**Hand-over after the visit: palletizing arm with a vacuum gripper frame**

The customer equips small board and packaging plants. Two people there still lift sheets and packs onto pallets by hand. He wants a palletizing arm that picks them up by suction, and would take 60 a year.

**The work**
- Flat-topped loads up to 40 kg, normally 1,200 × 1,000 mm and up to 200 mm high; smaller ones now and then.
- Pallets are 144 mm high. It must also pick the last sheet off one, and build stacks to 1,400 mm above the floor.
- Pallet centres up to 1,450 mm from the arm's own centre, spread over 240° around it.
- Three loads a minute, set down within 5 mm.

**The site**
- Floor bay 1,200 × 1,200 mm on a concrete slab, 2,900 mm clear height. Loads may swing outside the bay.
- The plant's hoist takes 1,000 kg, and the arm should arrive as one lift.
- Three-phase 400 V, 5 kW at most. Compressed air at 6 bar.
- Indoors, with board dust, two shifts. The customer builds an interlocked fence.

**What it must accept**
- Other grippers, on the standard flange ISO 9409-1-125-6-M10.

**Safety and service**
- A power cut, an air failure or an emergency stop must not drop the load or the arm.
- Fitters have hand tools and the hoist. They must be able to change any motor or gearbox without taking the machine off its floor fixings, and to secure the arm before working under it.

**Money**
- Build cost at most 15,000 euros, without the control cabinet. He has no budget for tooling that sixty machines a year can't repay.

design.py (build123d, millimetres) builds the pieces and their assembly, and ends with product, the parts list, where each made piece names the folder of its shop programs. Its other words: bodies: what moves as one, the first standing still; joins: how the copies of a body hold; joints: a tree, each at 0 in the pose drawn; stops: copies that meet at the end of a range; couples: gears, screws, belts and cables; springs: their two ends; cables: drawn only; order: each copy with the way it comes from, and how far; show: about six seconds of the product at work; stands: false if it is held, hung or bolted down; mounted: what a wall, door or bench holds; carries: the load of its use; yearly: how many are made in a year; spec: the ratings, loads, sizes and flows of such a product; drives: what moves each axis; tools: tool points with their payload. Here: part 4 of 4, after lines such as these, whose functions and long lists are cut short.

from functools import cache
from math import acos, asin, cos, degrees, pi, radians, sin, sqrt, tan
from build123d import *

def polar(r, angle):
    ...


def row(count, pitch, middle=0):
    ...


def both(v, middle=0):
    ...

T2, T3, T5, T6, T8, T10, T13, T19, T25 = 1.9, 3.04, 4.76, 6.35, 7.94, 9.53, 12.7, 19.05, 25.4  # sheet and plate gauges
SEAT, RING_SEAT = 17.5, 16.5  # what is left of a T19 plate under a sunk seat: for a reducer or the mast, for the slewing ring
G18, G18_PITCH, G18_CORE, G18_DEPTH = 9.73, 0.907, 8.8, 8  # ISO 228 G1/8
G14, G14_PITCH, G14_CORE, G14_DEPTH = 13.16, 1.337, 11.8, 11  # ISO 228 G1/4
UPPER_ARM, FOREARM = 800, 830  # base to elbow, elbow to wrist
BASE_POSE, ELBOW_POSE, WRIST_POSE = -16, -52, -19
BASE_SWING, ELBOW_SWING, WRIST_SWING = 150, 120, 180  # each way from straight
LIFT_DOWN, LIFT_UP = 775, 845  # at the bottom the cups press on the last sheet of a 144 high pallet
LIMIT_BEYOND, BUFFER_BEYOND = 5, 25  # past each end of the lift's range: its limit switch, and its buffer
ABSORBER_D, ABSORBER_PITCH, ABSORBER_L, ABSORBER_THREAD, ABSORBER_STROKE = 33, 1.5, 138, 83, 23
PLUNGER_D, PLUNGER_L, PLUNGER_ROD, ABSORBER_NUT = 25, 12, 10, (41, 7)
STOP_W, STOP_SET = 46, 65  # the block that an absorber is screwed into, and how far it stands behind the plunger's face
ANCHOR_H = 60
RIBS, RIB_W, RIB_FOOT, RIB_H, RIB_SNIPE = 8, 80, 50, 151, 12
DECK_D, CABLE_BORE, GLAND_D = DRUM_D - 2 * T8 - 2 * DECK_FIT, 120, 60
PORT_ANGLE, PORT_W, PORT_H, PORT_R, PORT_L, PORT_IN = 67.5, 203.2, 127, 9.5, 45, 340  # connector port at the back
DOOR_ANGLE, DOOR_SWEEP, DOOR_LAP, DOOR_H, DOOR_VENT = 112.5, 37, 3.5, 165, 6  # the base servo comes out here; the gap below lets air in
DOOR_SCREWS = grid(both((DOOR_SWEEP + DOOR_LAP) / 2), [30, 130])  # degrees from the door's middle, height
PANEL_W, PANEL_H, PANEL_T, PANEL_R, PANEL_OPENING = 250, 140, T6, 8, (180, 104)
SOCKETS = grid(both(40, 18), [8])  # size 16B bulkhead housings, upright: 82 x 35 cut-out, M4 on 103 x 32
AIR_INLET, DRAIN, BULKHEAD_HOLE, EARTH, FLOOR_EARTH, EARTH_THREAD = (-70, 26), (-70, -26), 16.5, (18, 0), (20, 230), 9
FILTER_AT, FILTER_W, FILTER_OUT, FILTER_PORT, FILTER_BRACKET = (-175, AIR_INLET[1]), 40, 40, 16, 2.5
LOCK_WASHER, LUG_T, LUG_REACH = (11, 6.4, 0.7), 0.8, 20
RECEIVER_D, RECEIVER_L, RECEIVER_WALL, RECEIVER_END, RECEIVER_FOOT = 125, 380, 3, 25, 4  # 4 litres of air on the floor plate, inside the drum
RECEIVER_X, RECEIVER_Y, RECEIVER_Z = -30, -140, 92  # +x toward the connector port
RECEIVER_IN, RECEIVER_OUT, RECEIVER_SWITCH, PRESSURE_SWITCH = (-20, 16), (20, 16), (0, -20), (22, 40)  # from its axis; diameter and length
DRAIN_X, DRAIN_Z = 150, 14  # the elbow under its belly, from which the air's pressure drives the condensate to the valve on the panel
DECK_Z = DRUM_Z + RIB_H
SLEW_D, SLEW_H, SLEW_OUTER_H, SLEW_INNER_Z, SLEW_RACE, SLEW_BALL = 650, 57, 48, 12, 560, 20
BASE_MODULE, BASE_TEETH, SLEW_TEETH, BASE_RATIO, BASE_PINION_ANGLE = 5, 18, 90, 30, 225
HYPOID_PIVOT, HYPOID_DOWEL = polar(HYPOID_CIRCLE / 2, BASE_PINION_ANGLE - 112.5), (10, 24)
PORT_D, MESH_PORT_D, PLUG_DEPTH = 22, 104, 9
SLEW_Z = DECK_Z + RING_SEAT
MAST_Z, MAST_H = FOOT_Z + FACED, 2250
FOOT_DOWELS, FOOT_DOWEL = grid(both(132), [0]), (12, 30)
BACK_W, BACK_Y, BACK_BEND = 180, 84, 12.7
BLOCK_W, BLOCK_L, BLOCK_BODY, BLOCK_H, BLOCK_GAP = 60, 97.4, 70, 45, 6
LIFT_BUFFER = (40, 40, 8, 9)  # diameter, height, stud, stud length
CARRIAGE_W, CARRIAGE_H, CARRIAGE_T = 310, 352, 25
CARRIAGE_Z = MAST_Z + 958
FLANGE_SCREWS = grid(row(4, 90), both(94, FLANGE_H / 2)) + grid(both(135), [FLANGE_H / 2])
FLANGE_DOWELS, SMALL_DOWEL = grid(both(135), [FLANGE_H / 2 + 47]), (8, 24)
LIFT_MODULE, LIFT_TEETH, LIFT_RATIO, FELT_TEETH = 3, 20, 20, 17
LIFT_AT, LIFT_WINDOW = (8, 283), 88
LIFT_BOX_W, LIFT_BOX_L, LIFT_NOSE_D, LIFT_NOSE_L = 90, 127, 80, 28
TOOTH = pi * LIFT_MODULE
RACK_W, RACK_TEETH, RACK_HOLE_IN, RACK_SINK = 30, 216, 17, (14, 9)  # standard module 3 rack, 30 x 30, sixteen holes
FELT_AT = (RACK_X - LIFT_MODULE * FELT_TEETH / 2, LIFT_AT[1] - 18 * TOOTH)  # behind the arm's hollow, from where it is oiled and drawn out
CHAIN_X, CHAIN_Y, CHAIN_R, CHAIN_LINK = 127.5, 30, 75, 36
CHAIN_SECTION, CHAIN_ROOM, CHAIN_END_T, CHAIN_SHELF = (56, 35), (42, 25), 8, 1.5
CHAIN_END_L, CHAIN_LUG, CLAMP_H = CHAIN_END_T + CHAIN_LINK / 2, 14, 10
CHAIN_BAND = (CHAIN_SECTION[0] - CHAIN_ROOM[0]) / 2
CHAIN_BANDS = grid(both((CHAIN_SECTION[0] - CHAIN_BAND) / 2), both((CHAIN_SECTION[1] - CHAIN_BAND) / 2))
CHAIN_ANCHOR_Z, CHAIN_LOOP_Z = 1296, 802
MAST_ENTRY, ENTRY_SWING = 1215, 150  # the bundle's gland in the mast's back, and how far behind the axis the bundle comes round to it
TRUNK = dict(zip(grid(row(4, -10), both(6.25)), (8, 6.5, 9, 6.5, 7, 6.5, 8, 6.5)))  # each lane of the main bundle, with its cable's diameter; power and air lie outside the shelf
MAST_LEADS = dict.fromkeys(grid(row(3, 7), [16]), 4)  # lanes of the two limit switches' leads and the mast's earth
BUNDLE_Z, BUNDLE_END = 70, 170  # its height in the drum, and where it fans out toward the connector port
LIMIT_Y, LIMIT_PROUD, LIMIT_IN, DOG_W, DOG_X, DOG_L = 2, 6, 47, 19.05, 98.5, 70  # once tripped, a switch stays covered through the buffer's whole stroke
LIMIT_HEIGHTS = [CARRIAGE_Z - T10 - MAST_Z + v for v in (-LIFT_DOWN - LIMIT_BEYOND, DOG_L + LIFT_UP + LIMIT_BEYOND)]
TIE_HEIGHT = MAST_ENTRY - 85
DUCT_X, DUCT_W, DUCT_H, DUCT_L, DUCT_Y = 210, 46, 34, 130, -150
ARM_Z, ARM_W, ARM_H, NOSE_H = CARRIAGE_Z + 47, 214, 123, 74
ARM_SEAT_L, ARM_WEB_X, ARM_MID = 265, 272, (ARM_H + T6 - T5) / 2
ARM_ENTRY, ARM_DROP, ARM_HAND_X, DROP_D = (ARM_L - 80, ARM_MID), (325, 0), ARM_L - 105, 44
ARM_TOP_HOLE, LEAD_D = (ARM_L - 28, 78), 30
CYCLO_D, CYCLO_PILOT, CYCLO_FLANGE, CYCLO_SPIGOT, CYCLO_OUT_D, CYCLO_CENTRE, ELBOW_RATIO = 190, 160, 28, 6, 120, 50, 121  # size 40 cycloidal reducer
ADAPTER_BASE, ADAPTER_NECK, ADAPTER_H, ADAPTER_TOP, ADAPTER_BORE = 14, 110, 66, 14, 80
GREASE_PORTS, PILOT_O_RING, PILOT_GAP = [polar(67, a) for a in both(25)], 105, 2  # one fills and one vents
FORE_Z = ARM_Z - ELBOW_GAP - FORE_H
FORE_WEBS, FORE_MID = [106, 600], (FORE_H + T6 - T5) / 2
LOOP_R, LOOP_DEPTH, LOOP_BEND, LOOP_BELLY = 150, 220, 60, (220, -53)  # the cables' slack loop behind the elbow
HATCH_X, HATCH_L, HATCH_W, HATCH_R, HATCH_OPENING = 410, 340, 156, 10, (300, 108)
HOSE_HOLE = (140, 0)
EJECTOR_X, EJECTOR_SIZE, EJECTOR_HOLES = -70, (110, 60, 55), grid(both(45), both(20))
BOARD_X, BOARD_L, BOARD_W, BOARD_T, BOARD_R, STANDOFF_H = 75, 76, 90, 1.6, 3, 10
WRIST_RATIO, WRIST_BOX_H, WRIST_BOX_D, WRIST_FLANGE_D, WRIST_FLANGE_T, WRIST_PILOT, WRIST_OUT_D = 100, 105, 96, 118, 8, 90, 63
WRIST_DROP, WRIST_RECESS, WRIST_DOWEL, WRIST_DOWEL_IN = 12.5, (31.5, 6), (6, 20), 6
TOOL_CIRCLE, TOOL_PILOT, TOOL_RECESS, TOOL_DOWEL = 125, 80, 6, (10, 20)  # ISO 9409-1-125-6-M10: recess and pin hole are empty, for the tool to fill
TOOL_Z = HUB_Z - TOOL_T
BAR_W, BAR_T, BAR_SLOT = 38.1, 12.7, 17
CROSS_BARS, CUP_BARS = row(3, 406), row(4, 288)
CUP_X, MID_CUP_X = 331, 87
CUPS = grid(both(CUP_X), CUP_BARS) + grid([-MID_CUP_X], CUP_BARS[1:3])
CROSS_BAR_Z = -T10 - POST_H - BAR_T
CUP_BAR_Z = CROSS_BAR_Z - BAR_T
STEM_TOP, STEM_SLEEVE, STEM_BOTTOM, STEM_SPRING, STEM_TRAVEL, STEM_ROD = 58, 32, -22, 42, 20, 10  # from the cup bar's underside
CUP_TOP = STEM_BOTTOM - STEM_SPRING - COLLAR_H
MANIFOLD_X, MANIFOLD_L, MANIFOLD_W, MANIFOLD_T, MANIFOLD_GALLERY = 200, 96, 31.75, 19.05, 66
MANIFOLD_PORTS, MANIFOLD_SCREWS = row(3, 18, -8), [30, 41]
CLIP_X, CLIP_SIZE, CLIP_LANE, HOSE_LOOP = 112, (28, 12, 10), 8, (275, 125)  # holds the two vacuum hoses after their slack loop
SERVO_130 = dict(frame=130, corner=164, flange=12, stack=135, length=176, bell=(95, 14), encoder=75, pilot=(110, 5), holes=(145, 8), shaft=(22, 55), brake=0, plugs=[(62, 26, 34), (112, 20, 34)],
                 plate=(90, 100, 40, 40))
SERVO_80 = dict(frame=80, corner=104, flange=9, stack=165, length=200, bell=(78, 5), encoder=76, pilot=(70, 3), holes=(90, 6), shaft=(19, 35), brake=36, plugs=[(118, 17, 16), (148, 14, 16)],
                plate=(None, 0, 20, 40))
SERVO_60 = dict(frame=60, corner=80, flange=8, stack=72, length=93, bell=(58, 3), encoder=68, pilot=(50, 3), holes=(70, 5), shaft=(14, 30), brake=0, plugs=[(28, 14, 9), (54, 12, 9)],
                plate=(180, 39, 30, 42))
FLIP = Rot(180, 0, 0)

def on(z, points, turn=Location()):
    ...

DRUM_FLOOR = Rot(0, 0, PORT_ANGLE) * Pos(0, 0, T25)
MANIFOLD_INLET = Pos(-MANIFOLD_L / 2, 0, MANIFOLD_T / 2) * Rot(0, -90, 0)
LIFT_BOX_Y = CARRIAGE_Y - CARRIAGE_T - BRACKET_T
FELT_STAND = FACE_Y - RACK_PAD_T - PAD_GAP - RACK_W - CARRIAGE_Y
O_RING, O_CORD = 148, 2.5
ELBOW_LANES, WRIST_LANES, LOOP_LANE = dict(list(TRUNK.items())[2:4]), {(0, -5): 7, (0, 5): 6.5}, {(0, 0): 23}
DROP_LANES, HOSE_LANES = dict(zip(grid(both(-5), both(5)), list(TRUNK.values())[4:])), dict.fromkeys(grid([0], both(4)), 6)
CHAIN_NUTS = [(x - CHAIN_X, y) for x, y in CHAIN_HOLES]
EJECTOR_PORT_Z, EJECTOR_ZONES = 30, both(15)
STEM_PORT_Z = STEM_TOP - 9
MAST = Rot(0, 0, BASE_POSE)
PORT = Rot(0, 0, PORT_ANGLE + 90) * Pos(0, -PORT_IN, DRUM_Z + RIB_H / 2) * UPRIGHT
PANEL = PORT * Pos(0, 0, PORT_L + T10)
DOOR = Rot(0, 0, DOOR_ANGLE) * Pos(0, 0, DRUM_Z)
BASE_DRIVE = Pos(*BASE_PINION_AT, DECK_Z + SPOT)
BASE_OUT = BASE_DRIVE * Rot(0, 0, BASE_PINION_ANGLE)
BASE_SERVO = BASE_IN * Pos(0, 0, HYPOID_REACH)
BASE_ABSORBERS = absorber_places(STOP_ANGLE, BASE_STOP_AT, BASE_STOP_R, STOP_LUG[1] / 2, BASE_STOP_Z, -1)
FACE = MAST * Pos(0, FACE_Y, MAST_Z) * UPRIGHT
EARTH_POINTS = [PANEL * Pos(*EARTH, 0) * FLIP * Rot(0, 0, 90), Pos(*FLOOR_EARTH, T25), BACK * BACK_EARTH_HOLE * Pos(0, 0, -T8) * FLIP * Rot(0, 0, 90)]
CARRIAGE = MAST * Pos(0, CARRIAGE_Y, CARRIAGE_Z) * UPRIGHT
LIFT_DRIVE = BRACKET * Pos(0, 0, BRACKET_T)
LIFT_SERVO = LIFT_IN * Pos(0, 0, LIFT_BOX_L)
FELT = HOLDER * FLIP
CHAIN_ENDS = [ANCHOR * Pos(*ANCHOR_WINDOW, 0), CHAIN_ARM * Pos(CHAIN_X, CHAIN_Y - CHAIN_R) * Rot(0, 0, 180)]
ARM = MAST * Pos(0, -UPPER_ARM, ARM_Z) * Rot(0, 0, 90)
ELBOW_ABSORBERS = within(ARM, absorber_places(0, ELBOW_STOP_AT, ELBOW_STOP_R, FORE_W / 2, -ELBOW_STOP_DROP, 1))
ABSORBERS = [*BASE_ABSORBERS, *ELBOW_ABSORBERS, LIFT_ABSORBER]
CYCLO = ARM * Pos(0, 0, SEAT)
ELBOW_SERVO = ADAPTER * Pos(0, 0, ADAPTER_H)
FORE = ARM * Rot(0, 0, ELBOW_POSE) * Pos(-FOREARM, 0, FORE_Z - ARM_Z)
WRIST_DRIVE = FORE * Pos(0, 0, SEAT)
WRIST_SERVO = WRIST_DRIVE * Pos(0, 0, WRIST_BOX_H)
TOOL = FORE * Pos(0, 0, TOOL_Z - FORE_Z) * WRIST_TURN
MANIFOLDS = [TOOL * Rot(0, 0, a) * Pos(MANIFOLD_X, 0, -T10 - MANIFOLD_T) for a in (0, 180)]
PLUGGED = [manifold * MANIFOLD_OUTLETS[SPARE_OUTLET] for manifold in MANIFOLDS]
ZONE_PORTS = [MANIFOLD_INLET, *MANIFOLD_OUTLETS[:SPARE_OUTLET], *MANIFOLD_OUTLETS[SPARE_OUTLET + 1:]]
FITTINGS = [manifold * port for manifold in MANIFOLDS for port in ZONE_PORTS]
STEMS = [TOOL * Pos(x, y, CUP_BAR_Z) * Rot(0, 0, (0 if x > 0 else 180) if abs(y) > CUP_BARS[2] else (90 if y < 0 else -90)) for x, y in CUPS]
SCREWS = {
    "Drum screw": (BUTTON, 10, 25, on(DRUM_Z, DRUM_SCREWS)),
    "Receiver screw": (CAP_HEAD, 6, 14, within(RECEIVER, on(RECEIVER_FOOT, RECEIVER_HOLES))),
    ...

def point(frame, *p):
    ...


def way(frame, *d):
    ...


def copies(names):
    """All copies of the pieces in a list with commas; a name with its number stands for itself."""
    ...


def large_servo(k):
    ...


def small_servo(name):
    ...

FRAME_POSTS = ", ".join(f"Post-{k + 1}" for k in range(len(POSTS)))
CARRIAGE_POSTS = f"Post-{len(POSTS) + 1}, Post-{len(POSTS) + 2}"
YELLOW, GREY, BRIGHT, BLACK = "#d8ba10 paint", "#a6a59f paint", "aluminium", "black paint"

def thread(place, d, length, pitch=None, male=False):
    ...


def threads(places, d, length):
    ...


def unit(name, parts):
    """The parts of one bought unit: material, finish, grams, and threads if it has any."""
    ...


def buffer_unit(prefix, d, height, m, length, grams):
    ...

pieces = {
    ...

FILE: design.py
    **unit("automatic lubricator, 30 ml of oil over twelve months, G1/4", {"Rack lubricator": ("PA6", "white plastic", 82, [thread(Location(), G14, G14_DEPTH - 1, G14_PITCH, True)])}),
    **unit("hydraulic safety shock absorber M33 x 1.5, 23 mm stroke, 310 J a stroke, with return spring and positive stop", {
        "Shock absorber body": ("steel", "blackened steel", 430, [thread(Pos(0, 0, ABSORBER_L), ABSORBER_D, ABSORBER_THREAD, ABSORBER_PITCH, True)]),
        "Shock absorber plunger": ("steel", "blackened steel", 80)}),
    **unit("lock nut M33 x 1.5, 41 across, 7 high", {"Absorber nut": ("steel", "blackened steel", 32, [thread(Pos(0, 0, ABSORBER_NUT[1]), ABSORBER_D, ABSORBER_NUT[1], ABSORBER_PITCH)])}),
    **buffer_unit("Lift", *LIFT_BUFFER, (24, 58)),
    **unit("drag chain, 25 x 42 inside, radius 75, 32 links with a shelf, end brackets with M5 brass inserts", {
        "Drag chain end": ("PA6-GF30", "black plastic", 50, threads(on(0, CHAIN_NUTS), 5, CHAIN_END_T)), "Drag chain bend": ("PA6-GF30", "black plastic", 220)}),
    **unit("split strain relief clamp for a 25 x 42 drag chain, eight cables", {"Chain cable clamp": ("PA6-GF30", "black plastic", 28)}),
    **unit("inductive limit switch M12 x 1, 4 mm, 24 V, PNP, normally closed, with an M12 plug", {"Limit switch": ("brass", "nickel", 31, [thread(Pos(0, 0, LIMIT_PROUD), 12, LIMIT_PROUD + LIMIT_IN - 8, 1, True)])}),
    **unit("lock nut M12 x 1, 17 across, 4 high", {"Limit switch nut": ("brass", "nickel", 4, [thread(Pos(0, 0, 4), 12, 4, 1)])}),
    **unit("rectangular connector, size 16B bulkhead housing with two locking levers, a keyed 40-pole insert and code pins, 500 V, 16 A", {"Cabinet socket": ("aluminium", "#8c9094 paint", 300)}),
    **unit("crimp ring terminal M6, 2.5 mm2, earth lug", {"Earth lug": ("copper", "tin", 2)}),
    **unit("toothed lock washer DIN 6798 A 6.4", {"Earth lock washer": ("spring steel", "zinc steel", 0.4)}),
    **unit("push-in bulkhead union M16 x 1.5, 8 mm tube, 10 bar", {"Air inlet": ("brass", "nickel", 40, [thread(Location(), 16, 22, 1.5, True)])}),
    **unit("bulkhead drain valve M16 x 1.5, push-in for 8 mm tube, 10 bar", {"Drain valve": ("brass", "nickel", 70, [thread(Location(), 16, 22, 1.5, True)])}),
    **unit("air filter regulator G1/4, 5 micron, with water separator, float drain, gauge, bracket and push-in ports for 8 mm tube, 10 bar", {"Air filter": ("aluminium", "#d5d6d2 paint", 330)}),
    **unit("push-in pneumatic fitting G1/8, 6 mm tube, straight, 10 bar", {"Push-in fitting": ("brass", "nickel", 10, [thread(Location(), G18, 6, G18_PITCH, True)])}),
    **{n: {"bought": "screw plug G1/8 with a captive sealing ring", "material": "brass", "finish": "nickel", "grams": 7, "threads": [thread(Location(), G18, 6, G18_PITCH, True)]}
       for n in ("Blanking plug", "Grease plug")},
    **unit("twin tube clamp for 6 mm tube, for M5", {"Hose clip": ("PA6", "white plastic", 3)}),
    **unit("two-station vacuum ejector, 6 bar, -85 kPa, each station with a normally open suction valve and a blow-off valve, 24 V 1.5 W, check valve, filter and vacuum switch", {
        "Ejector": ("aluminium", "#3a3d42 plastic", 480, threads(on(0, EJECTOR_HOLES, FLIP), 5, 10))}),
    **unit("air receiver 4 litres, 10 bar, with feet, drain elbow, inlet non-return valve and 24 V pressure switch", {"Air receiver": ("steel", "#2f5f9f paint", 4600)}),
    **unit("hexagon standoff M3 x 10", {"Standoff": ("brass", "brass", 2, [thread(Pos(0, 0, STANDOFF_H), 3, STANDOFF_H)])}),
    **unit("sprung suction cup stem M16 x 1.5, 20 mm stroke, with an open 66 mm silicone bag cup that seals on 60 mm", {
        "Stem sleeve": ("brass", "brass", 55, [thread(Pos(0, 0, STEM_SLEEVE), 16, STEM_SLEEVE - STEM_BOTTOM, 1.5, True)]),
        "Stem rod": ("stainless steel 304", "steel", 75),
        "Stem spring": ("spring steel", "#4a4d52 paint", 6),
        "Cup collar": ("acetal (POM)", "white plastic", 9),
        "Suction cup": ("silicone", "#1c50b0 plastic", 36)}),
    **unit(f"rubber grommet for a {LEAD_D} mm hole in {T5:.0f} mm plate", {"Lead grommet": ("rubber EPDM", "black rubber", 8)}),
    **{n: {"bought": f"split cable gland and strain relief clamp for {holds}, {d} mm hole in {t:.0f} mm plate", "material": "rubber EPDM", "finish": "black rubber", "grams": grams}
       for n, holds, d, t, grams in (("Deck cable gland", "eleven cables", GLAND_D, T19, 34), ("Mast cable gland", "eight cables", GLAND_D, T8, 24), ("Arm cable gland", "eight cables", GLAND_D, T5, 24),
                                     ("Elbow cable gland", "two cables", GLAND_D, T5, 26), ("Forearm cable gland", "a 23 mm bundle", LEAD_D, T5, 5), ("Wrist cable gland", "two cables", LEAD_D, T5, 8),
                                     ("Drop grommet", "four cables", DROP_D, T6, 15), ("Hose grommet", "two hoses", LEAD_D, T6, 9))},
    **{n: {"bought": f"push-in rubber plug for a {d} mm hole", "material": "rubber EPDM", "finish": "#a6a59f rubber", "grams": grams}
       for n, d, grams in (("Port plug", PORT_D, 3), ("Mesh port plug", MESH_PORT_D, 32))},
    **unit("rubber edge trim for 5 mm plate, 140 long", {"Edge trim": ("rubber EPDM", "black rubber", 6)}),
    **unit("parallel key DIN 6885 A 10 x 8 x 63", {"Base key": ("steel C45", "steel", 38)}),
    **unit("parallel key DIN 6885 A 6 x 6 x 32", {"Lift key": ("steel C45", "steel", 9)}),
    **unit("anchor stud M16, drawn above the floor", {"Anchor stud": ("zinc steel", "zinc steel", 95, [thread(Pos(0, 0, ANCHOR_H), 16, ANCHOR_H, male=True)])}),
    **unit("thick washer DIN 7349, 8.4 x 21 x 4", {"Bracket washer": ("zinc steel", "zinc steel", 9)}),
    "Anchor nut": {"bought": "ISO4032 M16"},
    **{n: {"bought": "ISO4035 M16x1.5"} for n in ("Air inlet nut", "Drain valve nut", "Lower stem nut", "Upper stem nut")},
    **{n: {"bought": f"ISO2338 {d}x{length}"}
       for n, (d, length) in (("Deck dowel", HYPOID_DOWEL), ("Foot dowel", FOOT_DOWEL), ("Flange dowel", SMALL_DOWEL), ("Elbow dowel", SMALL_DOWEL), ("Tool dowel", TOOL_DOWEL),
                              ("Wrist dowel", WRIST_DOWEL), ("Hub dowel", SMALL_DOWEL))},
    **{f"{n} diamond pin": {"bought": f"diamond dowel pin {d} m6 x {length}, hardened and ground", "material": "steel", "finish": "ground steel", "grams": grams}
       for n, (d, length), grams in (("Foot", FOOT_DOWEL, 22), ("Flange", SMALL_DOWEL, 8))},
    **{f"{n} O-ring": {"bought": f"ORING {d}x{O_CORD}", "material": "rubber NBR"} for n, d in (("Adapter", O_RING), ("Servo", PILOT_O_RING))},
    **{n: {"bought": f"{standard} M{d}x{length}"} for n, (standard, d, length, _) in SCREWS.items()},
}
for name in ("Turntable screw", "Cap screw", "Foot bolt"):  # painted over with the pieces they hold
    pieces[name]["finish"] = GREY
pieces["Drum screw"]["finish"] = YELLOW
for name in ("Rail screw", "Flange screw", "Upper post screw", "Bar screw", "Elbow servo screw", "Elbow reducer screw", "Wrist servo screw", "Slewing screw"):
    pieces[name]["finish"] = "blackened steel"

CUP_NUMBERS, ABSORBER_NUMBERS = range(1, len(CUPS) + 1), range(1, len(ABSORBERS) + 1)
bodies = {
    "base": copies("Floor plate"),
    "base pinion": copies("Base pinion, Base key, Base pinion screw, Base reducer output"),
    "base rotor": copies("Large servo rotor-1, Base reducer input"),
    "mast": copies("Slewing inner ring, Turntable, Turntable screw, Stop lug, Port plug, Mesh port plug, Foot dowel, Foot diamond pin, Foot bolt, Mast foot, Mast face, Mast back, Mast head, Gusset, Rail pad, Rack pad, "
                   "Lift stop, Shock absorber body-5, Absorber nut-5, Rail, Rail screw, Rack, Rack screw, Mast cap, Buffer post, Cap screw, Lift buffer stud, Lift buffer rubber, Side strip, Strip screw, Chain tray, Tray screw, Chain guide, Chain anchor, "
                   "Chain anchor screw, Drag chain end-1, Chain cable clamp-1, Fixed chain screw, Mast cable gland, Mast cover, Mast cover screw, "
                   "Limit switch, Limit switch nut, Earth lock washer-3, Earth lug-3, Earth screw-3"),
    "carriage": copies("Guide block, Block screw, Rail clamp, Rail clamp screw, Carriage plate, Flange dowel, Flange diamond pin, Felt pinion axle, Felt holder, Holder screw, Rack lubricator, "
                       "Limit dog, Chain cable clamp-2, Arm cover, Arm cover screw, Lift bracket, Bracket washer, Bracket screw, Lift reducer case, Lift reducer screw, "
                       f"{small_servo('Lift')}, Lift servo brake, Lift servo screw, Chain arm, Chain arm screw, Drag chain end-2, Moving chain screw, {CARRIAGE_POSTS}, Duct post screw, Cable duct, Duct screw, "
                       "Arm flange, Flange screw, Arm wall, Elbow seat, Arm floor, Arm top, Arm web, Arm cable gland, Elbow cable gland, Lead grommet, Drop grommet, Elbow reducer case, Elbow reducer bearing, "
                       f"Elbow reducer seal, Adapter O-ring, Motor adapter, Elbow reducer screw, {large_servo(2)}, Elbow servo screw, Servo O-ring, Grease plug, "
                       "Elbow stop, Shock absorber body-3, Shock absorber body-4, Absorber nut-3, Absorber nut-4"),
    **{f"absorber {k}": copies(f"Shock absorber plunger-{k}") for k in ABSORBER_NUMBERS},
    "chain bend": copies("Drag chain bend"),
    "lift pinion": copies("Lift pinion, Lift key, Lift washer, Lift pinion screw, Lift reducer output"),
    "lift rotor": copies("Lift servo rotor, Lift reducer input"),
    "felt pinion": copies("Felt pinion"),
    "elbow rotor": copies("Large servo rotor-2, Elbow reducer input"),
    "forearm": copies("Elbow reducer output, Elbow spacer, Elbow dowel, Elbow output screw, Forearm wall, Elbow plate, Elbow lug, Wrist seat, Forearm floor, Forearm top, Forearm web, "
                      "Wrist cable gland, Forearm cable gland, Edge trim, Hose grommet, Elbow cover, Hatch, Cover screw, Ejector, Ejector screw, Standoff, Standoff screw, Tool board, Board screw, Wrist reducer case, Wrist reducer screw, "
                      f"{small_servo('Wrist')}, Wrist servo screw"),
    "wrist rotor": copies("Wrist servo rotor, Wrist reducer input"),
    "frame": copies("Wrist reducer output, Wrist hub, Wrist dowel, Hub dowel, Pilot ring, Wrist output screw, Tool plate, Tool plate screw, Tool dowel, Upper frame, Frame screw, "
                    f"{FRAME_POSTS}, Upper post screw, Lower post screw, Cross bar, Cup bar, Bar screw, Manifold, Manifold screw, Push-in fitting, Blanking plug, Stem sleeve, "
                    "Lower stem nut, Upper stem nut, Stem spring, Hose clip, Clip screw"),
    **{f"cup {k}": copies(f"Stem rod-{k}, Cup collar-{k}, Suction cup-{k}") for k in CUP_NUMBERS},
}


def joined(first, others, how):
    return [[a, b, how] for a in copies(first) for b in copies(others)]


joins = [  # all welds are MAG fillets or butts
    *joined("Drum shell", "Foot ring, Drum rib, Deck, Drum rim, Port tube", "weld"), *joined("Foot ring, Deck", "Drum rib", "weld"), *joined("Port tube", "Port flange", "weld"),
    *joined("Mast face", "Mast back, Mast foot, Mast head, Rail pad, Rack pad, Lift stop", "weld"), *joined("Mast back", "Mast foot, Mast head, Gusset, Chain guide", "weld"), *joined("Mast foot", "Gusset", "weld"),
    *joined("Arm wall", "Elbow seat, Arm floor, Arm web, Arm top, Arm flange", "weld"), *joined("Arm floor", "Elbow seat, Arm web, Arm flange", "weld"), *joined("Arm top", "Arm web, Arm flange", "weld"),
    *joined("Forearm wall", "Wrist seat, Forearm floor, Forearm web, Elbow plate, Forearm top", "weld"), *joined("Forearm floor", "Wrist seat, Forearm web", "weld"),
    *joined("Elbow plate", "Forearm top, Elbow lug", "weld"), *joined("Elbow seat", "Elbow stop", "weld"), *joined("Deck", "Stop block", "weld"), *joined("Turntable", "Stop lug", "weld"),
    *joined("Mast cap", "Buffer post", "weld"), *joined("Chain arm", "Limit dog", "weld"),
    *joined("Deck", "Deck dowel", "press"), *joined("Turntable", "Foot dowel, Foot diamond pin", "press"),
    *joined("Carriage plate", "Flange dowel, Flange diamond pin", "press"), *joined("Elbow spacer", "Elbow dowel", "press"), *joined("Wrist hub", "Wrist dowel, Hub dowel", "press"),
    *joined("Upper frame", "Tool dowel, Pilot ring", "press"),
    # Each gland's groove is 0.6 tight in its hole, behind a barb
    *joined("Deck", "Deck cable gland", "press"), *joined("Mast back", "Mast cable gland", "press"), *joined("Arm wall", "Arm cable gland", "press"),
    *joined("Arm web", "Elbow cable gland", "press"), *joined("Forearm web-1", "Wrist cable gland", "press"), *joined("Forearm web-2", "Forearm cable gland", "press"),
    *joined("Arm floor", "Drop grommet", "press"), *joined("Forearm floor", "Hose grommet", "press"),
    *joined("Turntable", "Port plug-1, Port plug-2, Mesh port plug", "press"), *joined("Mast cap", "Port plug-3", "press"),
]


def hinge(name, carrier, moves, frame, swing=None, pose=0):
    return {"name": name, "type": "hinge", "on": carrier, "moves": moves, "at": point(frame), "axis": way(frame), **({"range": both(swing, -pose)} if swing else {})}


# The axes' ranges are the controller's. Absorbers of 310 J catch the base from 152 degrees and the elbow from 122: with 40 kg at full speed and reach,
# the rotor, and the rated torque still on, the base brings 290 J and the elbow 170 J. A fifth catches the lift's lower end, which brings 105 J
# in the same way: 5.6 kN, and 58 MPa in its block. Going up, the weight works against the drive, and 30 J reach the rubber buffer.
# With the elbow past 100 degrees the frame can reach mast and drum, and the controller's keep-out zone limits the wrist. The robot works inside an interlocked fence.
ABSORBER_CARRIERS = ["base"] * len(BASE_ABSORBERS) + ["carriage"] * len(ELBOW_ABSORBERS) + ["mast"]

joints = [
    hinge("base", "base", "mast", Pos(0, 0, SLEW_Z + SLEW_H / 2), BASE_SWING, BASE_POSE),
    {"name": "lift", "type": "slide", "on": "mast", "moves": "carriage", "at": point(CARRIAGE, 0, CARRIAGE_H / 2, -BLOCK_H / 2), "axis": [0, 0, 1], "range": [-LIFT_DOWN, LIFT_UP]},
    {"name": "chain bend", "type": "slide", "on": "mast", "moves": "chain bend", "at": point(MAST, CHAIN_X, CHAIN_Y, CHAIN_LOOP_Z), "axis": [0, 0, 1], "range": [-LIFT_DOWN / 2, LIFT_UP / 2]},
    hinge("elbow", "carriage", "forearm", CYCLO, ELBOW_SWING, ELBOW_POSE),
    hinge("wrist", "forearm", "frame", WRIST_DRIVE, WRIST_SWING, WRIST_POSE),
    hinge("base pinion", "base", "base pinion", BASE_DRIVE),
    hinge("base rotor", "base", "base rotor", BASE_SERVO),
    hinge("lift pinion", "carriage", "lift pinion", LIFT_DRIVE),
    hinge("lift rotor", "carriage", "lift rotor", LIFT_SERVO),
    hinge("felt pinion", "carriage", "felt pinion", CARRIAGE * Pos(*FELT_AT, -FELT_STAND - RACK_W / 2)),
    hinge("elbow rotor", "carriage", "elbow rotor", ELBOW_SERVO),
    hinge("wrist rotor", "forearm", "wrist rotor", WRIST_SERVO),
    *[{"name": f"cup {k}", "type": "slide", "on": "frame", "moves": f"cup {k}", "at": point(stem), "axis": [0, 0, 1], "range": [0, STEM_TRAVEL]} for k, stem in zip(CUP_NUMBERS, STEMS)],
    *[{"name": f"absorber {k}", "type": "slide", "on": carrier, "moves": f"absorber {k}", "at": point(place), "axis": way(place),
       "range": [0, ABSORBER_STROKE], "holds_by": "load"} for k, place, carrier in zip(ABSORBER_NUMBERS, ABSORBERS, ABSORBER_CARRIERS)],
]

couples = [
    {"follows": "base pinion", "drive": "base", "ratio": SLEW_TEETH / BASE_TEETH, "between": ["Base pinion-1", "Slewing inner ring-1"]},
    {"follows": "base rotor", "drive": "base pinion", "ratio": BASE_RATIO, "between": ["Base reducer input-1", "Base reducer output-1"], "unit": True},
    {"follows": "lift pinion", "drive": "lift", "ratio": -360 / (TOOTH * LIFT_TEETH), "between": ["Lift pinion-1", "Rack-1"]},
    {"follows": "felt pinion", "drive": "lift", "ratio": -360 / (TOOTH * FELT_TEETH), "between": ["Felt pinion-1", "Rack-1"]},
    {"follows": "lift rotor", "drive": "lift pinion", "ratio": LIFT_RATIO, "between": ["Lift reducer input-1", "Lift reducer output-1"], "unit": True},
    {"follows": "chain bend", "drive": "lift", "ratio": 0.5, "cable": True},  # the chain's own links draw it along
    {"follows": "elbow rotor", "drive": "elbow", "ratio": ELBOW_RATIO, "between": ["Elbow reducer input-1", "Elbow reducer output-1"], "unit": True},
    {"follows": "wrist rotor", "drive": "wrist", "ratio": WRIST_RATIO, "between": ["Wrist reducer input-1", "Wrist reducer output-1"], "unit": True},
]

# Rated output is motor torque x ratio x efficiency, or the reducer's rating where that is less; each drive's current limit sets the peak.
# The lift carries 1.62 kN with the payload; its brake holds 5 N m x 20 / 0.03 m = 3.3 kN.
drives = [
    {"joint": "base", "by": ["Large servo stator-1", "Large servo rotor-1"], "rated": 800, "peak": 1800, "speed": 75},  # 7.2 N m x 150 x 0.75
    {"joint": "lift", "by": ["Lift servo stator-1", "Lift servo rotor-1"], "rated": 2000, "peak": 3000, "speed": 420, "brake": True},  # 3.2 N m x 20 x 0.94 / 0.03 m
    {"joint": "elbow", "by": ["Large servo stator-2", "Large servo rotor-2"], "rated": 400, "peak": 1000, "speed": 99},
    {"joint": "wrist", "by": ["Wrist servo stator-1", "Wrist servo rotor-1"], "rated": 100, "peak": 200, "speed": 120},
]


def run(body, frame, corners, radius, lane=(0, 0), across=(0, 0, 1)):
    """Points and headings along straight runs with round bends. lane: the cable's place in a bundle whose width starts along across."""
    corners = [Vector(c) for c in corners]
    heads = [(b - a).normalized() for a, b in zip(corners, corners[1:])]
    shift = Vector(across) * lane[0] + heads[0].cross(Vector(across)) * lane[1]
    stations = [(corners[0] + shift, heads[0])]
    for corner, before, after in zip(corners[1:], heads, heads[1:]):
        angle = before.get_angle(after)
        cut = radius * tan(radians(angle / 2))
        stations.append((corner - before * cut + shift, before))
        shift = shift.rotate(Axis((0, 0, 0), before.cross(after)), angle)
        stations.append((corner + after * cut + shift, after))
    stations.append((corners[-1] + shift, heads[-1]))
    kept = [s for k, s in enumerate(stations) if k == 0 or (s[0] - stations[k - 1][0]).length > 3]
    return [[body, point(frame, *p), way(frame, *d)] for p, d in kept]


def plug_end(servo, which):
    height, _, length = servo["plugs"][which]
    return servo["frame"] / 2 + length, height


def at_panel(x, y, inset=22):
    return [["base", point(PANEL, x, y, PANEL_T - inset - 40), way(PANEL)], ["base", point(PANEL, x, y, PANEL_T - inset), way(PANEL)]]


def backward(stations):
    return [[body, at, [-v for v in heading]] for body, at, heading in reversed(stations)]


def to_port(u, v):
    """Through the deck's gland, and along the floor to the connector port. Above the gland the cables hang free for 1.1 m, to twist."""
    return run("base", Rot(0, 0, PORT_ANGLE), [(0, 0, DECK_Z + T19 + 10), (0, 0, BUNDLE_Z), (BUNDLE_END, 0, BUNDLE_Z)], 60, (-v, u), (1, 0, 0))


def trunk(u, v):
    """From the fixed arm through duct and drag chain, down the mast and through the slewing ring."""
    y, z, entry_z, low = ARM_ENTRY[0] - UPPER_ARM, ARM_Z + ARM_MID, MAST_Z + MAST_ENTRY, CHAIN_LOOP_Z - CHAIN_R
    moving, fixed = CHAIN_Y - CHAIN_R, CHAIN_Y + CHAIN_R
    return (run("carriage", MAST, [(0, ARM_DROP[0] + 70 - UPPER_ARM, z), (0, y, z), (DUCT_X, y, z), (DUCT_X, moving, z), (DUCT_X - 36, moving, z)], 36, (u, v))
            + run("carriage", MAST, [(CHAIN_X + 45, moving, z), (CHAIN_X, moving, z), (CHAIN_X, moving, CARRIAGE_Z - T10 - CHAIN_END_L)], 45, (u, v))[1:]
            + run("chain bend", MAST, [(CHAIN_X, moving, CHAIN_LOOP_Z), (CHAIN_X, moving, low), (CHAIN_X, fixed, low), (CHAIN_X, fixed, CHAIN_LOOP_Z)], CHAIN_R, (u, v), (-1, 0, 0))
            + run("mast", MAST, [(CHAIN_X, fixed, CHAIN_ANCHOR_Z - CHAIN_END_L), (CHAIN_X, fixed, CHAIN_ANCHOR_Z + 50), (CHAIN_X, ENTRY_SWING, entry_z - 70), (CHAIN_X, ENTRY_SWING, entry_z),
                                 (0, ENTRY_SWING, entry_z), (0, 0, entry_z), (0, 0, entry_z - 150)], 48, (u, v), (-1, 0, 0))
            + to_port(u, v))


def chain_band(body, end, x, y):
    top = point(end, x, y, 4 - CHAIN_END_L)
    return [[body, top, [0, 0, -1]], ["chain bend", [*top[:2], CHAIN_LOOP_Z - 4], [0, 0, -1]]]


def elbow_loop(k):
    """From the forearm's gland and rear window, in a slack U, up through the gland in the fixed arm's floor."""
    (u, v), rear, z, middle = list(DROP_LANES)[k - 4], polar(LOOP_R, ELBOW_POSE), FORE_Z - ARM_Z + FORE_MID, ARM_MID - 10
    inside = run("carriage", ARM, [(ARM_DROP[0] + 45, 0, middle), (*ARM_DROP, middle), (*ARM_DROP, T6)], 36, (u, -v))
    loop = run("carriage", ARM, [(*ARM_DROP, -10), (*ARM_DROP, -LOOP_DEPTH), (*LOOP_BELLY, -LOOP_DEPTH), (*rear, z), (*polar(FORE_WEBS[1] - FOREARM - 5, ELBOW_POSE), z)], LOOP_BEND, (u, -v), (-1, 0, 0))
    return backward(inside + loop[:2] + [["forearm", *station[1:]] for station in loop[2:]])


def lift_lead(which, dx):
    """Down onto the arm's top, along it to the root, and in at the root's left corner."""
    (reach, height), (u, v), top = plug_end(SERVO_80, which), list(TRUNK)[which], ARM_H + 5
    x, y, z = UPPER_ARM + LIFT_BOX_Y - LIFT_BOX_L - height, -LIFT_AT[0], CARRIAGE_Z + LIFT_AT[1] - reach - ARM_Z
    hole, lane = (ARM_TOP_HOLE[0] + dx, ARM_TOP_HOLE[1]), ARM_ENTRY[0] - v
    return run("carriage", ARM, [(x, y, z), (x, y, z - 20), (x + 60, y - 2 * dx, top), (hole[0], y - dx, top), (*hole, top + 15), (*hole, ARM_MID + u),
                                 (lane, hole[1] - 30, ARM_MID + u), (lane, -ARM_W / 2 - 5, ARM_MID + u)], 25)


def elbow_lead(which, x):
    (reach, height), (u, v) = plug_end(SERVO_130, which), list(ELBOW_LANES)[which]
    z = SEAT + CYCLO_FLANGE + ADAPTER_H + height
    return run("carriage", ARM, [(reach, 0, z), (x, 0, z), (x, -v, ARM_MID + u), (ARM_WEB_X - 5, -v, ARM_MID + u)], 28)


def wrist_lead(which, x):
    (reach, height), (_, y) = plug_end(SERVO_60, which), list(WRIST_LANES)[which]
    z, over = SEAT + WRIST_BOX_H + height, EJECTOR_SIZE[2] + 13
    return run("forearm", FORE, [(reach, 0, z), (x, 0, z), (x, y, FORE_MID), (FORE_WEBS[0] + 30, y, FORE_MID), (FORE_WEBS[0] + 100, y, over), (HATCH_X + 120, y, over)], 22)


def hatch_slack(start, x, back, side, radius):
    """A loop that lets the hatch down with its units still connected. From its last bend the lead sweeps across to its lane in the gland."""
    z = FORE_MID - 7
    return run("forearm", FORE, [start, (x, 0, start[2]), (x, 62 * side, start[2] + 6), (back, 62 * side, z - 5), (back, 10 * side, z), (back + radius, 10 * side, z)], radius)


def base_lead(which, out, rise):
    reach, height = plug_end(SERVO_130, which)
    return run("base", BASE_SERVO, [(reach, 0, height), (reach + out, 0, height), (reach + out, -rise, 200)], 28)


def limit_lead(k):
    """Each lead is tied to the main bundle at the middle hand hole, so that it has the same length to twist in."""
    (u, v), z, tie = list(MAST_LEADS)[k], MAST_Z + LIMIT_HEIGHTS[k], MAST_Z + TIE_HEIGHT
    corners = [(v, LIMIT_Y, z)] if z > tie else [(25, LIMIT_Y, z), (45, -50, z + 150), (45, -50, tie + 30), (v, u, tie + 30)]
    return run("mast", MAST, [(BACK_W / 2 - LIMIT_IN, LIMIT_Y, z), *corners, (v, u, tie)], 14) + to_port(u, v)


def receiver_lead(port, start, reach, *corners):
    """Out of the receiver's end as far as x = reach, and on across the drum's floor."""
    y, z = RECEIVER_Y + port[0], RECEIVER_Z + port[1]
    return run("base", DRUM_FLOOR, [(RECEIVER_X + RECEIVER_L / 2 + start, y, z), (reach, y, z), *corners], 26)


def supply_hose(u, v):
    """From the receiver's outlet, over the cables and down into its lane of the bundle."""
    y, high, low = -u, RECEIVER_Z + RECEIVER_OUT[1], BUNDLE_Z - T25 - v
    return receiver_lead(RECEIVER_OUT, 10, BUNDLE_END + 38, (BUNDLE_END + 30, y, high), (BUNDLE_END + 30, y, low), (BUNDLE_END + 4, y, low))


def behind_panel(at, x):
    return x, at[0], T10 + RIB_H / 2 + at[1]


def drain_hose():
    start, turn = RECEIVER_X + DRAIN_X + 10, 205
    return run("base", DRUM_FLOOR, [(start, RECEIVER_Y, DRAIN_Z), (turn, RECEIVER_Y, DRAIN_Z), (turn + 35, DRAIN[0], 2 * DRAIN_Z), behind_panel(DRAIN, 300), behind_panel(DRAIN, 330)], 26)


def filter_hose():
    (x, y), z = FILTER_AT, PANEL_T + FILTER_OUT
    return run("base", PANEL, [(x + FILTER_W / 2 + FILTER_PORT - 10, y, z), (*AIR_INLET, z), (*AIR_INLET, PANEL_T + 6)], 24)


def earth_lead(body, place, rise):
    return run(body, place, [(LUG_REACH - 6, 0, 3.6), (LUG_REACH + 16, 0, 3.6), (LUG_REACH + 16, 0, rise)], 14)


def zone_hose(side):
    """From an ejector through the gland in the forearm's floor, in a loop long enough to wrap half round the hub either way, to the frame's clip and a manifold.
    The two are one twin tube of nylon, stiff enough to carry the loop clear of the frame."""
    x, z, inlet = HATCH_X + EJECTOR_X - EJECTOR_SIZE[0] / 2 + 10, -T10 - MANIFOLD_T / 2, MANIFOLD_X - MANIFOLD_L / 2 - 4
    level, y, lane, clip, low = TOOL_Z - FORE_Z + 21 + 3.5 * side, 4 * side, CLIP_X - side * CLIP_LANE, CLIP_SIZE[2] / 2, (-65, -45)
    under = [(lane, *low)] + ([] if side > 0 else [(CLIP_LANE - CLIP_X, *low)]) + [(side * (CLIP_X - CLIP_LANE), 0, z)]
    return (run("forearm", FORE, [(x, side * EJECTOR_ZONES[1], EJECTOR_PORT_Z), (x - 45, side * EJECTOR_ZONES[1], EJECTOR_PORT_Z), (HOSE_HOLE[0], y, EJECTOR_PORT_Z),
                                  (HOSE_HOLE[0], y, level), (HOSE_HOLE[0] + 19, y, level)], 19)
            + run("forearm", FORE, [(HOSE_HOLE[0], y, level), (HOSE_LOOP[0], y, level), (*HOSE_LOOP, level), (HOSE_LOOP[0] - 50, HOSE_LOOP[1], level)], 50)[1:]
            + run("frame", TOOL, [(lane, 45, clip), (lane, low[0], clip), *under, (side * inlet, 0, z)], 19))


def zone_of(x, y):
    """1 for a cup of the right manifold, -1 for one of the left: the outer cups of one diagonal, the inner cups of the other, and one middle cup."""
    if abs(x) < CUP_X:
        return 1 if y < 0 else -1
    return 1 if (x * y > 0) == (abs(y) > CUP_BARS[2]) else -1


def cup_hose(k):
    """From its zone's manifold to the head of a stem, tied to the frame; the outer cups' hoses follow the cross bars. Where two cross, the left manifold's dips."""
    x, y = CUPS[k - 1]
    sx, sy, z, port = (1 if x > 0 else -1), (1 if y > 0 else -1), -T10 - MANIFOLD_T / 2, CUP_BAR_Z + STEM_PORT_Z
    outer, middle, side = abs(y) > CUP_BARS[2], abs(x) < CUP_X, zone_of(x, y)
    crossing, dip = sx != side, 9 if side < 0 else 0
    start = side * (MANIFOLD_X + MANIFOLD_PORTS[0 if middle else 1 if crossing else 2])
    leaving = [(start, sy * 44, z)] if dip else []
    if outer:
        edge, bar, lane = sx * (CROSS_BARS[2] - BAR_W / 2 - 4), CROSS_BAR_Z + 6, sy * (162 - dip)
        corners = [*leaving, (start, lane, z - dip), (sx * 300, lane, z - dip), (edge, sy * 200, bar)] if crossing else [(start, sy * 56, z), (edge, sy * 56, z), (edge, sy * 150, bar)]
        corners += [(edge, y - sy * 70, bar), (edge, y, port), (x + sx * 27, y, port)]
        last = (sx, 0, 0)
    else:
        lane = sy * (84 + dip)
        corners = [*leaving, (start, lane, z - dip), (x - sx * 100, lane, z - dip), (x, y - sy * 70, port)] if crossing else [(start, sy * 56, z), (x, sy * 56, z), (x, y - sy * 45, port)]
        corners += [(x, y - sy * 30, port)]
        last = (0, -sy, 0)
    return run("frame", TOOL, [(start, sy * (MANIFOLD_W / 2 + 4), z), *corners], 19)[:-1] + [[f"cup {k}", point(TOOL, x + 2 * last[0], y + 2 * last[1], port), way(TOOL, *[-v for v in last])]]


def cable(d, finish, *parts):
    return {"d": d, "finish": finish, "through": [station for part in parts for station in part]}


def bundled(k, finish, lead, end, joins_at=0):
    lane, d = list(TRUNK.items())[k]
    return cable(d, finish, lead, trunk(*lane)[joins_at:], end)


# The cabinet (left out) takes 3 x 400 V through an isolator and a 16 A breaker. Its controller caps the drives, to keep the whole machine's draw to 5 kW; it also holds four drives with a breaker each,
# the lift's braking resistor, two contactors, the safety relay and the fused 24 V supply. A stop button, a limit switch or the fence's door has the drives ramp down,
# then drops the brake and opens both contactors and the safe-torque-off. The suction valves are normally open, so the cups draw on through a stop
# and without 24 V or a signal. If the air fails, the receiver's switch has the load set down: its 10 normal litres between 6 and 3.5 bar run both
# stations for 6 s on a leaking load, and after that the check valves hold a tight one.
#   socket 1, motor power from the drives: base and elbow 4 A (12 A peak), 4 x 1.5 mm2; lift 2.8 A (8.4 A peak), 4 x 1 mm2, with a pair for
#             its brake, 24 V 0.7 A from the brake relay; wrist 1.3 A (3.9 A peak), 4 x 0.75 mm2. Each earth core also earths the link that its
#             motor is bolted to; panel, floor plate and mast have a 2.5 mm2 earth lead and a screw of their own
#   socket 2, signals: four encoder cables, 5 V 0.2 A from their drives; two limit switches, to the safety relay, and the receiver's pressure switch, to the controller, 24 V 10 mA each;
#             the tool cable, 24 V 0.5 A, to the tool board, with a shut-off and a blow-off output and a vacuum-switch input for each zone
#   air: 6 bar through the filter regulator and the receiver to the ejector; each of its two stations draws one manifold, and that its five cups
# The cups are open, so a zone reaches its switch's -70 kPa only when all five lie on the load; the ports of cups that a smaller load leaves bare are plugged.
# The robot lifts when both switches are on, and stops and sets the load down when either drops. At -70 kPa a cup holds 198 N, and ten 1980 N: five times
# the payload, against 1320 N in a base stop at peak torque and 690 N if the brake falls on the way down. One zone alone holds 850 N, allowing
# for its middle cup's offset: 2.2 times the payload, against 620 N in the swing and 690 N in the stop at half the rated torque that follows a lost zone
POWER, SIGNAL, AIR, HOSE, LEAD, EARTH_GREEN = "black rubber", "#1c2a20 plastic", "#2f7fd0 plastic", "clear", "dark grey plastic", "#7ab530 plastic"
POWER_PINS, SIGNAL_PINS = ([(SOCKETS[k][0], y) for y in row(count, -9, SOCKETS[k][1])] for k, count in ((1, 7), (0, 8)))
EJECTOR_END, BOARD_TOP = HATCH_X + EJECTOR_X + EJECTOR_SIZE[0] / 2, STANDOFF_H + BOARD_T + 4
cables = [
    cable(9, POWER, base_lead(0, 40, 25), at_panel(*POWER_PINS[0])),
    cable(6.5, SIGNAL, base_lead(1, 28, 0), at_panel(*SIGNAL_PINS[0])),
    bundled(0, POWER, lift_lead(0, 4.5), at_panel(*POWER_PINS[1]), joins_at=3),
    bundled(1, SIGNAL, lift_lead(1, -4.5), at_panel(*SIGNAL_PINS[1]), joins_at=3),
    bundled(2, POWER, elbow_lead(0, 130), at_panel(*POWER_PINS[2])),
    bundled(3, SIGNAL, elbow_lead(1, 141), at_panel(*SIGNAL_PINS[2])),
    bundled(4, POWER, wrist_lead(0, 64) + elbow_loop(4), at_panel(*POWER_PINS[3])),
    bundled(5, SIGNAL, wrist_lead(1, 73) + elbow_loop(5), at_panel(*SIGNAL_PINS[3])),
    bundled(6, AIR, hatch_slack((EJECTOR_END - 10, 0, EJECTOR_PORT_Z), HATCH_X + 60, HATCH_X + 112, 1, 24) + elbow_loop(6),
            backward(supply_hose(*list(TRUNK)[6]))),
    cable(8, AIR, receiver_lead(RECEIVER_IN, 10, 222, behind_panel(AIR_INLET, 250), behind_panel(AIR_INLET, 300)), at_panel(*AIR_INLET, 12)),
    cable(8, AIR, filter_hose()),
    cable(8, AIR, drain_hose(), at_panel(*DRAIN, 12)),
    cable(4, LEAD, receiver_lead(RECEIVER_SWITCH, PRESSURE_SWITCH[1], 228, (250, -50, 62), (285, -40, 62)), at_panel(*SIGNAL_PINS[7])),
    bundled(7, LEAD, hatch_slack((HATCH_X + BOARD_X + 32, 0, BOARD_TOP), HATCH_X + 138, HATCH_X + 80, -1, 20) + elbow_loop(7), at_panel(*SIGNAL_PINS[4])),
    *[cable(4, LEAD, limit_lead(k), at_panel(*pin)) for k, pin in enumerate(SIGNAL_PINS[5:7])],
    *[cable(4.5, LEAD, [["forearm", point(FORE, HATCH_X + BOARD_X - 32, y * 0.8, BOARD_TOP), way(FORE, -1, 0, 0)], ["forearm", point(FORE, EJECTOR_END - 10, y, 48), way(FORE, -1, 0, 0)]]) for y in EJECTOR_ZONES],
    cable(4, EARTH_GREEN, earth_lead("base", EARTH_POINTS[0], 60), at_panel(*POWER_PINS[4])),
    cable(4, EARTH_GREEN, earth_lead("base", EARTH_POINTS[1], 30), at_panel(*POWER_PINS[5])),
    cable(4, EARTH_GREEN, earth_lead("mast", EARTH_POINTS[2], 20), run("mast", MAST, [(*list(MAST_LEADS)[2][::-1], MAST_Z + TIE_HEIGHT - z) for z in (90, 130)], 0),
          to_port(*list(MAST_LEADS)[2]), at_panel(*POWER_PINS[6])),
    *[cable(CHAIN_BAND, "black plastic", chain_band(body, end, *band)) for body, end in zip(("mast", "carriage"), CHAIN_ENDS) for band in CHAIN_BANDS],
    *[cable(6, HOSE, zone_hose(side)) for side in (-1, 1)],
    *[cable(6, HOSE, cup_hose(k)) for k in CUP_NUMBERS],
]


# ---- Order of assembly
def put(names, frame=None, *direction, travel=60):
    return {"put": [names] if names[0] == "@" else copies(names), **({"from": way(frame, *direction), "travel": travel} if frame else {})}


def drive(name, past=20):
    *_, length, places = SCREWS[name]
    return put(name, places[0], travel=length + past)


def fitted(name, places, first, last, travel=15):
    return [put(f"{name}-{k + 1}", places[k], travel=travel) for k in range(first, last)]


def earthed(k, travel=30):
    return [put(f"{name}-{k + 1}", EARTH_POINTS[k], travel=travel) for name in ("Earth lock washer", "Earth lug", "Earth screw")]


def absorbers(*numbers):
    return [step for k in numbers for step in (put(f"Shock absorber body-{k}, Shock absorber plunger-{k}", ABSORBERS[k - 1], *BELOW, travel=ABSORBER_L - STOP_SET + 2),
                                               put(f"Absorber nut-{k}", ABSORBERS[k - 1], travel=ABSORBER_L - STOP_SET - T25 + 1))]


def group(name, *steps):
    return {"group": name, "steps": list(steps)}


WORLD, BELOW = Location(), (0, 0, -1)
REDUCER_WAY = [[0, 0, -16], [0, 200, 0], [56, 71, 6], point(Pos(*polar(360, DOOR_ANGLE)))]  # off its dowel, along the floor, and out between two ribs through the door
# Cables and hoses are laid as each link goes on, before its glands, door and covers close; the steps leave them out
order = [
    put("Floor plate"), *earthed(1), put("Air receiver", WORLD), drive("Receiver screw"),
    group("drum", put("Foot ring"), put("Drum shell", WORLD), put("Drum rib", WORLD, travel=220), put("Port tube", PORT), put("Port flange", PORT), put("Deck", WORLD),
          put("Stop block", WORLD), put("Drum rim", WORLD)),
    group("panel", put("Connector panel"), put("Cabinet socket", PANEL), drive("Socket screw"), put("Air inlet, Drain valve", PANEL), put("Air inlet nut, Drain valve nut", PANEL, *BELOW),
          put("Air filter", PANEL), drive("Filter screw"), *earthed(0)),
    group("drum with stops", put("@drum"), put("Deck dowel", WORLD), *absorbers(1, 2), put("Deck cable gland", WORLD)),
    put("@drum with stops", WORLD, travel=180), drive("Drum screw"),
    {**put("Base reducer case, Base reducer input, Base reducer output"), "path": REDUCER_WAY}, drive("Base reducer screw"),
    put(f"{large_servo(1)}, Large servo rotor-1", BASE_SERVO, travel=460), drive("Base servo screw"),
    put("Drum door", DOOR, 1, 0, 0), *fitted("Door screw", SCREWS["Door screw"][3], 0, len(DOOR_SCREWS)), put("@panel", PANEL), drive("Panel screw"),
    put("Anchor stud", WORLD, travel=80), put("Anchor nut", WORLD),
    put("Slewing outer ring, Slewing inner ring, Slewing upper seal, Slewing lower seal", WORLD, travel=100), drive("Slewing screw"),
    group("base pinion", put("Base pinion"), put("Base key", BASE_OUT, 1, 0, 0)), put("@base pinion", WORLD, travel=150), drive("Base pinion screw"),
    group("turntable", put("Turntable"), put("Stop lug", WORLD, *BELOW), put("Foot dowel, Foot diamond pin", WORLD)),
    put("@turntable", WORLD, travel=80), drive("Turntable screw"),
    group("mast", put("Mast back"), put("Chain guide", MAST, 1, 0, 0), put("Mast face", FACE), put("Rail pad", FACE), put("Rack pad", FACE), put("Mast head", WORLD),
          put("Mast foot", WORLD, *BELOW), put("Gusset", FACE, *BELOW, travel=100), put("Lift stop", FACE)),
    put("@mast", WORLD), drive("Foot bolt"), put("Port plug-1, Port plug-2, Mesh port plug", WORLD, travel=20),
    put("Rail", FACE), drive("Rail screw"), put("Rack", FACE), drive("Rack screw"), *absorbers(5),
    *[put(names, WORLD, travel=1350) for names in ("Guide block-1, Guide block-3", "Rail clamp", "Guide block-2, Guide block-4")],
    *earthed(2, BACK_W), put("Mast cable gland", MAST, 0, 1, 0), put("Limit switch", MAST, 1, 0, 0), put("Limit switch nut", MAST, 1, 0, 0),
    put("Mast cover", MAST, -1, 0, 0), drive("Mast cover screw"),
    put("Side strip-1", MAST, -1, 0, 0), put("Side strip-2", MAST, 1, 0, 0), drive("Strip screw"),
    group("felt", put("Felt holder"), put("Felt pinion axle, Felt pinion", FELT), put("Rack lubricator", FACE)),
    group("carriage", put("Carriage plate"), put("Flange dowel, Flange diamond pin", FACE), put("@felt", FACE, travel=80), drive("Holder screw")),
    put("@carriage", FACE), drive("Block screw"), drive("Rail clamp screw"),
    group("cap", put("Mast cap"), put("Buffer post", WORLD, *BELOW), put("Lift buffer stud, Lift buffer rubber", WORLD, *BELOW), put("Port plug-3", WORLD, travel=20)),
    put("@cap", WORLD), drive("Cap screw"),
    group("fixed arm", put("Arm wall"), put("Elbow seat", WORLD, *BELOW), put("Arm floor", WORLD, *BELOW), put("Arm web", WORLD, travel=130), put("Arm top", WORLD), put("Arm flange", FACE, *BELOW),
          put("Elbow stop", WORLD, *BELOW)),
    put("@fixed arm", FACE, travel=90), *fitted("Flange screw", SCREWS["Flange screw"][3], 0, len(FLANGE_SCREWS), 50),
    put("Arm cable gland", MAST, 1, 0, 0), put("Lead grommet", WORLD), put("Drop grommet", WORLD, *BELOW), put("Elbow cable gland", ARM, -1, 0, 0),
    put("Arm cover", WORLD, *BELOW), drive("Arm cover screw"), *absorbers(3, 4),
    group("lift drive", put("Lift reducer case, Lift reducer input, Lift reducer output"), put("Lift bracket", FACE, *BELOW, travel=90), drive("Lift reducer screw"), put("Lift key", MAST, 1, 0, 0),
          put("Lift pinion", FACE, *BELOW), put("Lift washer", FACE, *BELOW), drive("Lift pinion screw"),
          put(f"{small_servo('Lift')}, Lift servo brake, Lift servo rotor", FACE), drive("Lift servo screw")),
    put("@lift drive", FACE, travel=100), put("Bracket washer", FACE), drive("Bracket screw"),
    group("chain arm", put("Chain arm"), put("Limit dog", WORLD), put(CARRIAGE_POSTS, WORLD), drive("Duct post screw"), put("Cable duct", WORLD), drive("Duct screw")),
    put("@chain arm", MAST, 1, 0, 0, travel=200), drive("Chain arm screw"),
    put("Chain anchor", MAST, 1, 0, 0), drive("Chain anchor screw"), put("Drag chain end, Drag chain bend", MAST, 1, 0, 0, travel=140),
    put("Chain cable clamp", WORLD, travel=20), drive("Fixed chain screw"), drive("Moving chain screw"),
    put("Chain tray", MAST, 0, 1, 0), drive("Tray screw"),
    put("Elbow reducer case, Elbow reducer bearing, Elbow reducer seal, Elbow reducer input, Elbow reducer output", WORLD, travel=150), put("Adapter O-ring", WORLD, travel=90),
    group("adapter", put("Motor adapter"), put("Grease plug", WORLD, travel=15)), put("@adapter", WORLD, travel=90), drive("Elbow reducer screw"),
    put("Servo O-ring", WORLD), put(f"{large_servo(2)}, Large servo rotor-2", WORLD, travel=80), drive("Elbow servo screw"),
    group("forearm", put("Forearm wall"), put("Wrist seat", WORLD, *BELOW), put("Forearm floor", WORLD, *BELOW), put("Forearm web", WORLD, travel=110), put("Elbow plate", WORLD),
          put("Forearm top", WORLD), put("Elbow lug", WORLD)),
    group("spacer", put("Elbow spacer"), put("Elbow dowel", WORLD)),
    put("@spacer", WORLD, *BELOW), put("@forearm", WORLD, *BELOW), drive("Elbow output screw"), put("Hose grommet", WORLD, *BELOW),
    put("Wrist cable gland, Forearm cable gland", FORE, -1, 0, 0, travel=30), put("Edge trim", FORE, 1, 0, 0, travel=20),
    group("hatch", put("Hatch"), put("Ejector", WORLD), drive("Ejector screw"), put("Standoff", WORLD), drive("Standoff screw"), put("Tool board", WORLD), drive("Board screw")),
    put("@hatch", WORLD, *BELOW, travel=80), put("Elbow cover", WORLD, *BELOW), drive("Cover screw"),
    put("Wrist reducer case, Wrist reducer input, Wrist reducer output", WORLD, travel=120), drive("Wrist reducer screw"),
    put(f"{small_servo('Wrist')}, Wrist servo rotor", WORLD), drive("Wrist servo screw", SERVO_60["length"]),
    group("hub", put("Wrist hub"), put("Wrist dowel", WORLD), put("Hub dowel", WORLD, *BELOW)), put("@hub", WORLD, *BELOW), drive("Wrist output screw"),
    put("Tool plate", WORLD, *BELOW), drive("Tool plate screw"),
    *[group(f"{name} manifold", put(f"Manifold-{k + 1}"), *fitted("Push-in fitting", FITTINGS, k * len(ZONE_PORTS), (k + 1) * len(ZONE_PORTS)), *fitted("Blanking plug", PLUGGED, k, k + 1))
      for k, name in enumerate(("right", "left"))],
    *[group(f"stem {k}", put(f"Stem sleeve-{k}, Stem spring-{k}, Stem rod-{k}, Cup collar-{k}, Suction cup-{k}"), put(f"Lower stem nut-{k}", WORLD, travel=80)) for k in CUP_NUMBERS],
    group("lower tier", put("Cup bar"), put("Cross bar", WORLD), drive("Bar screw"), *[put(f"@stem {k}", WORLD, *BELOW, travel=70) for k in CUP_NUMBERS], put("Upper stem nut", WORLD)),
    group("frame", put("Upper frame"), put("Pilot ring, Tool dowel", WORLD), put("Hose clip", WORLD), drive("Clip screw"),
          put("@right manifold", WORLD, *BELOW), put("@left manifold", WORLD, *BELOW), drive("Manifold screw"), put(FRAME_POSTS, WORLD, *BELOW),
          drive("Upper post screw"), put("@lower tier", WORLD, *BELOW, travel=100), drive("Lower post screw")),
    put("@frame", WORLD, *BELOW), drive("Frame screw"),
]

PAYLOAD = 40  # kg; with the frame, over 50 kg at the wrist


def pressed(travel):
    return {f"cup {k}": travel for k in CUP_NUMBERS}


def vacuum(mouth, outlet):
    return {"of": "air", "bar": 0.7, "in": point(mouth), "out": point(outlet), "bore": 4}  # below the atmosphere

product = {
    "name": "Four-axis column palletizer with a suction frame",
    "yearly": 60,
    "pieces": pieces,
    "bodies": bodies,
    "joins": joins,
    "joints": joints,
    "couples": couples,
    "drives": drives,
    "tools": [{"on": "Tool plate-1", "at": point(TOOL), "payload_kg": PAYLOAD}],
    "stops": [{"joint": "lift", "at": -LIFT_DOWN - BUFFER_BEYOND, "between": ["Carriage plate-1", "Shock absorber plunger-5"]},
              {"joint": "lift", "at": LIFT_UP + BUFFER_BEYOND, "between": ["Carriage plate-1", "Lift buffer rubber-1"]},
              *[{"joint": f"absorber {k}", "at": at, "between": [f"Shock absorber plunger-{k}", f"Shock absorber body-{k}"]} for k in ABSORBER_NUMBERS for at in (0, ABSORBER_STROKE)],
              *[{"joint": f"cup {k}", "at": at, "between": [f"Stem rod-{k}", f"Stem sleeve-{k}"]} for k in CUP_NUMBERS for at in (0, STEM_TRAVEL)]],
    "springs": [{"copy": f"Stem spring-{k}", "from": ["frame", point(stem, 0, 0, STEM_BOTTOM)], "to": [f"cup {k}", point(stem, 0, 0, STEM_BOTTOM - STEM_SPRING)]} for k, stem in zip(CUP_NUMBERS, STEMS)],
    "cables": cables,
    "order": order,
    "show": [{"move": {"lift": -400, "elbow": 30, "wrist": -30}, "seconds": 1.1},  # down onto the stack
             {"move": {"lift": -410, **pressed(10)}, "seconds": 0.2},
             {"move": {"lift": -200, **pressed(0)}, "seconds": 0.6},  # lift the load clear
             {"move": {"base": 110, "lift": 450, "elbow": 100, "wrist": 70}, "seconds": 1.8},  # up and round to the pallet
             {"move": {"lift": 200}, "seconds": 0.7},  # set it down
             {"move": {"lift": 190, **pressed(10)}, "seconds": 0.2},
             {"move": {"lift": 270, **pressed(0)}, "seconds": 0.3},
             {"move": {"base": 0, "lift": 0, "elbow": 0, "wrist": 0}, "seconds": 1.6}],
    "stands": False,
    "mounted": copies("Floor plate, Anchor stud"),
    "carries": [{"on": copies("Stem sleeve"), "newtons": round(9.81 * PAYLOAD)}],
    "spec": {"grams": 780000,
             "volts": 400, "watts": 5000, "mates": [["Tool plate-1", "PCD 125"], ["Manifold-1", "G1/8"]],
             # From a cup's mouth up its stem, and through each manifold toward the ejector; the hoses between them are among the cables
             "flows": [vacuum(STEMS[0] * Pos(0, 0, CUP_TOP - 8), STEMS[0] * Pos(0, 0, STEM_PORT_Z - 2)),
                       *[vacuum(manifold * ZONE_PORTS[-1], manifold * MANIFOLD_INLET) for manifold in MANIFOLDS]]},
}
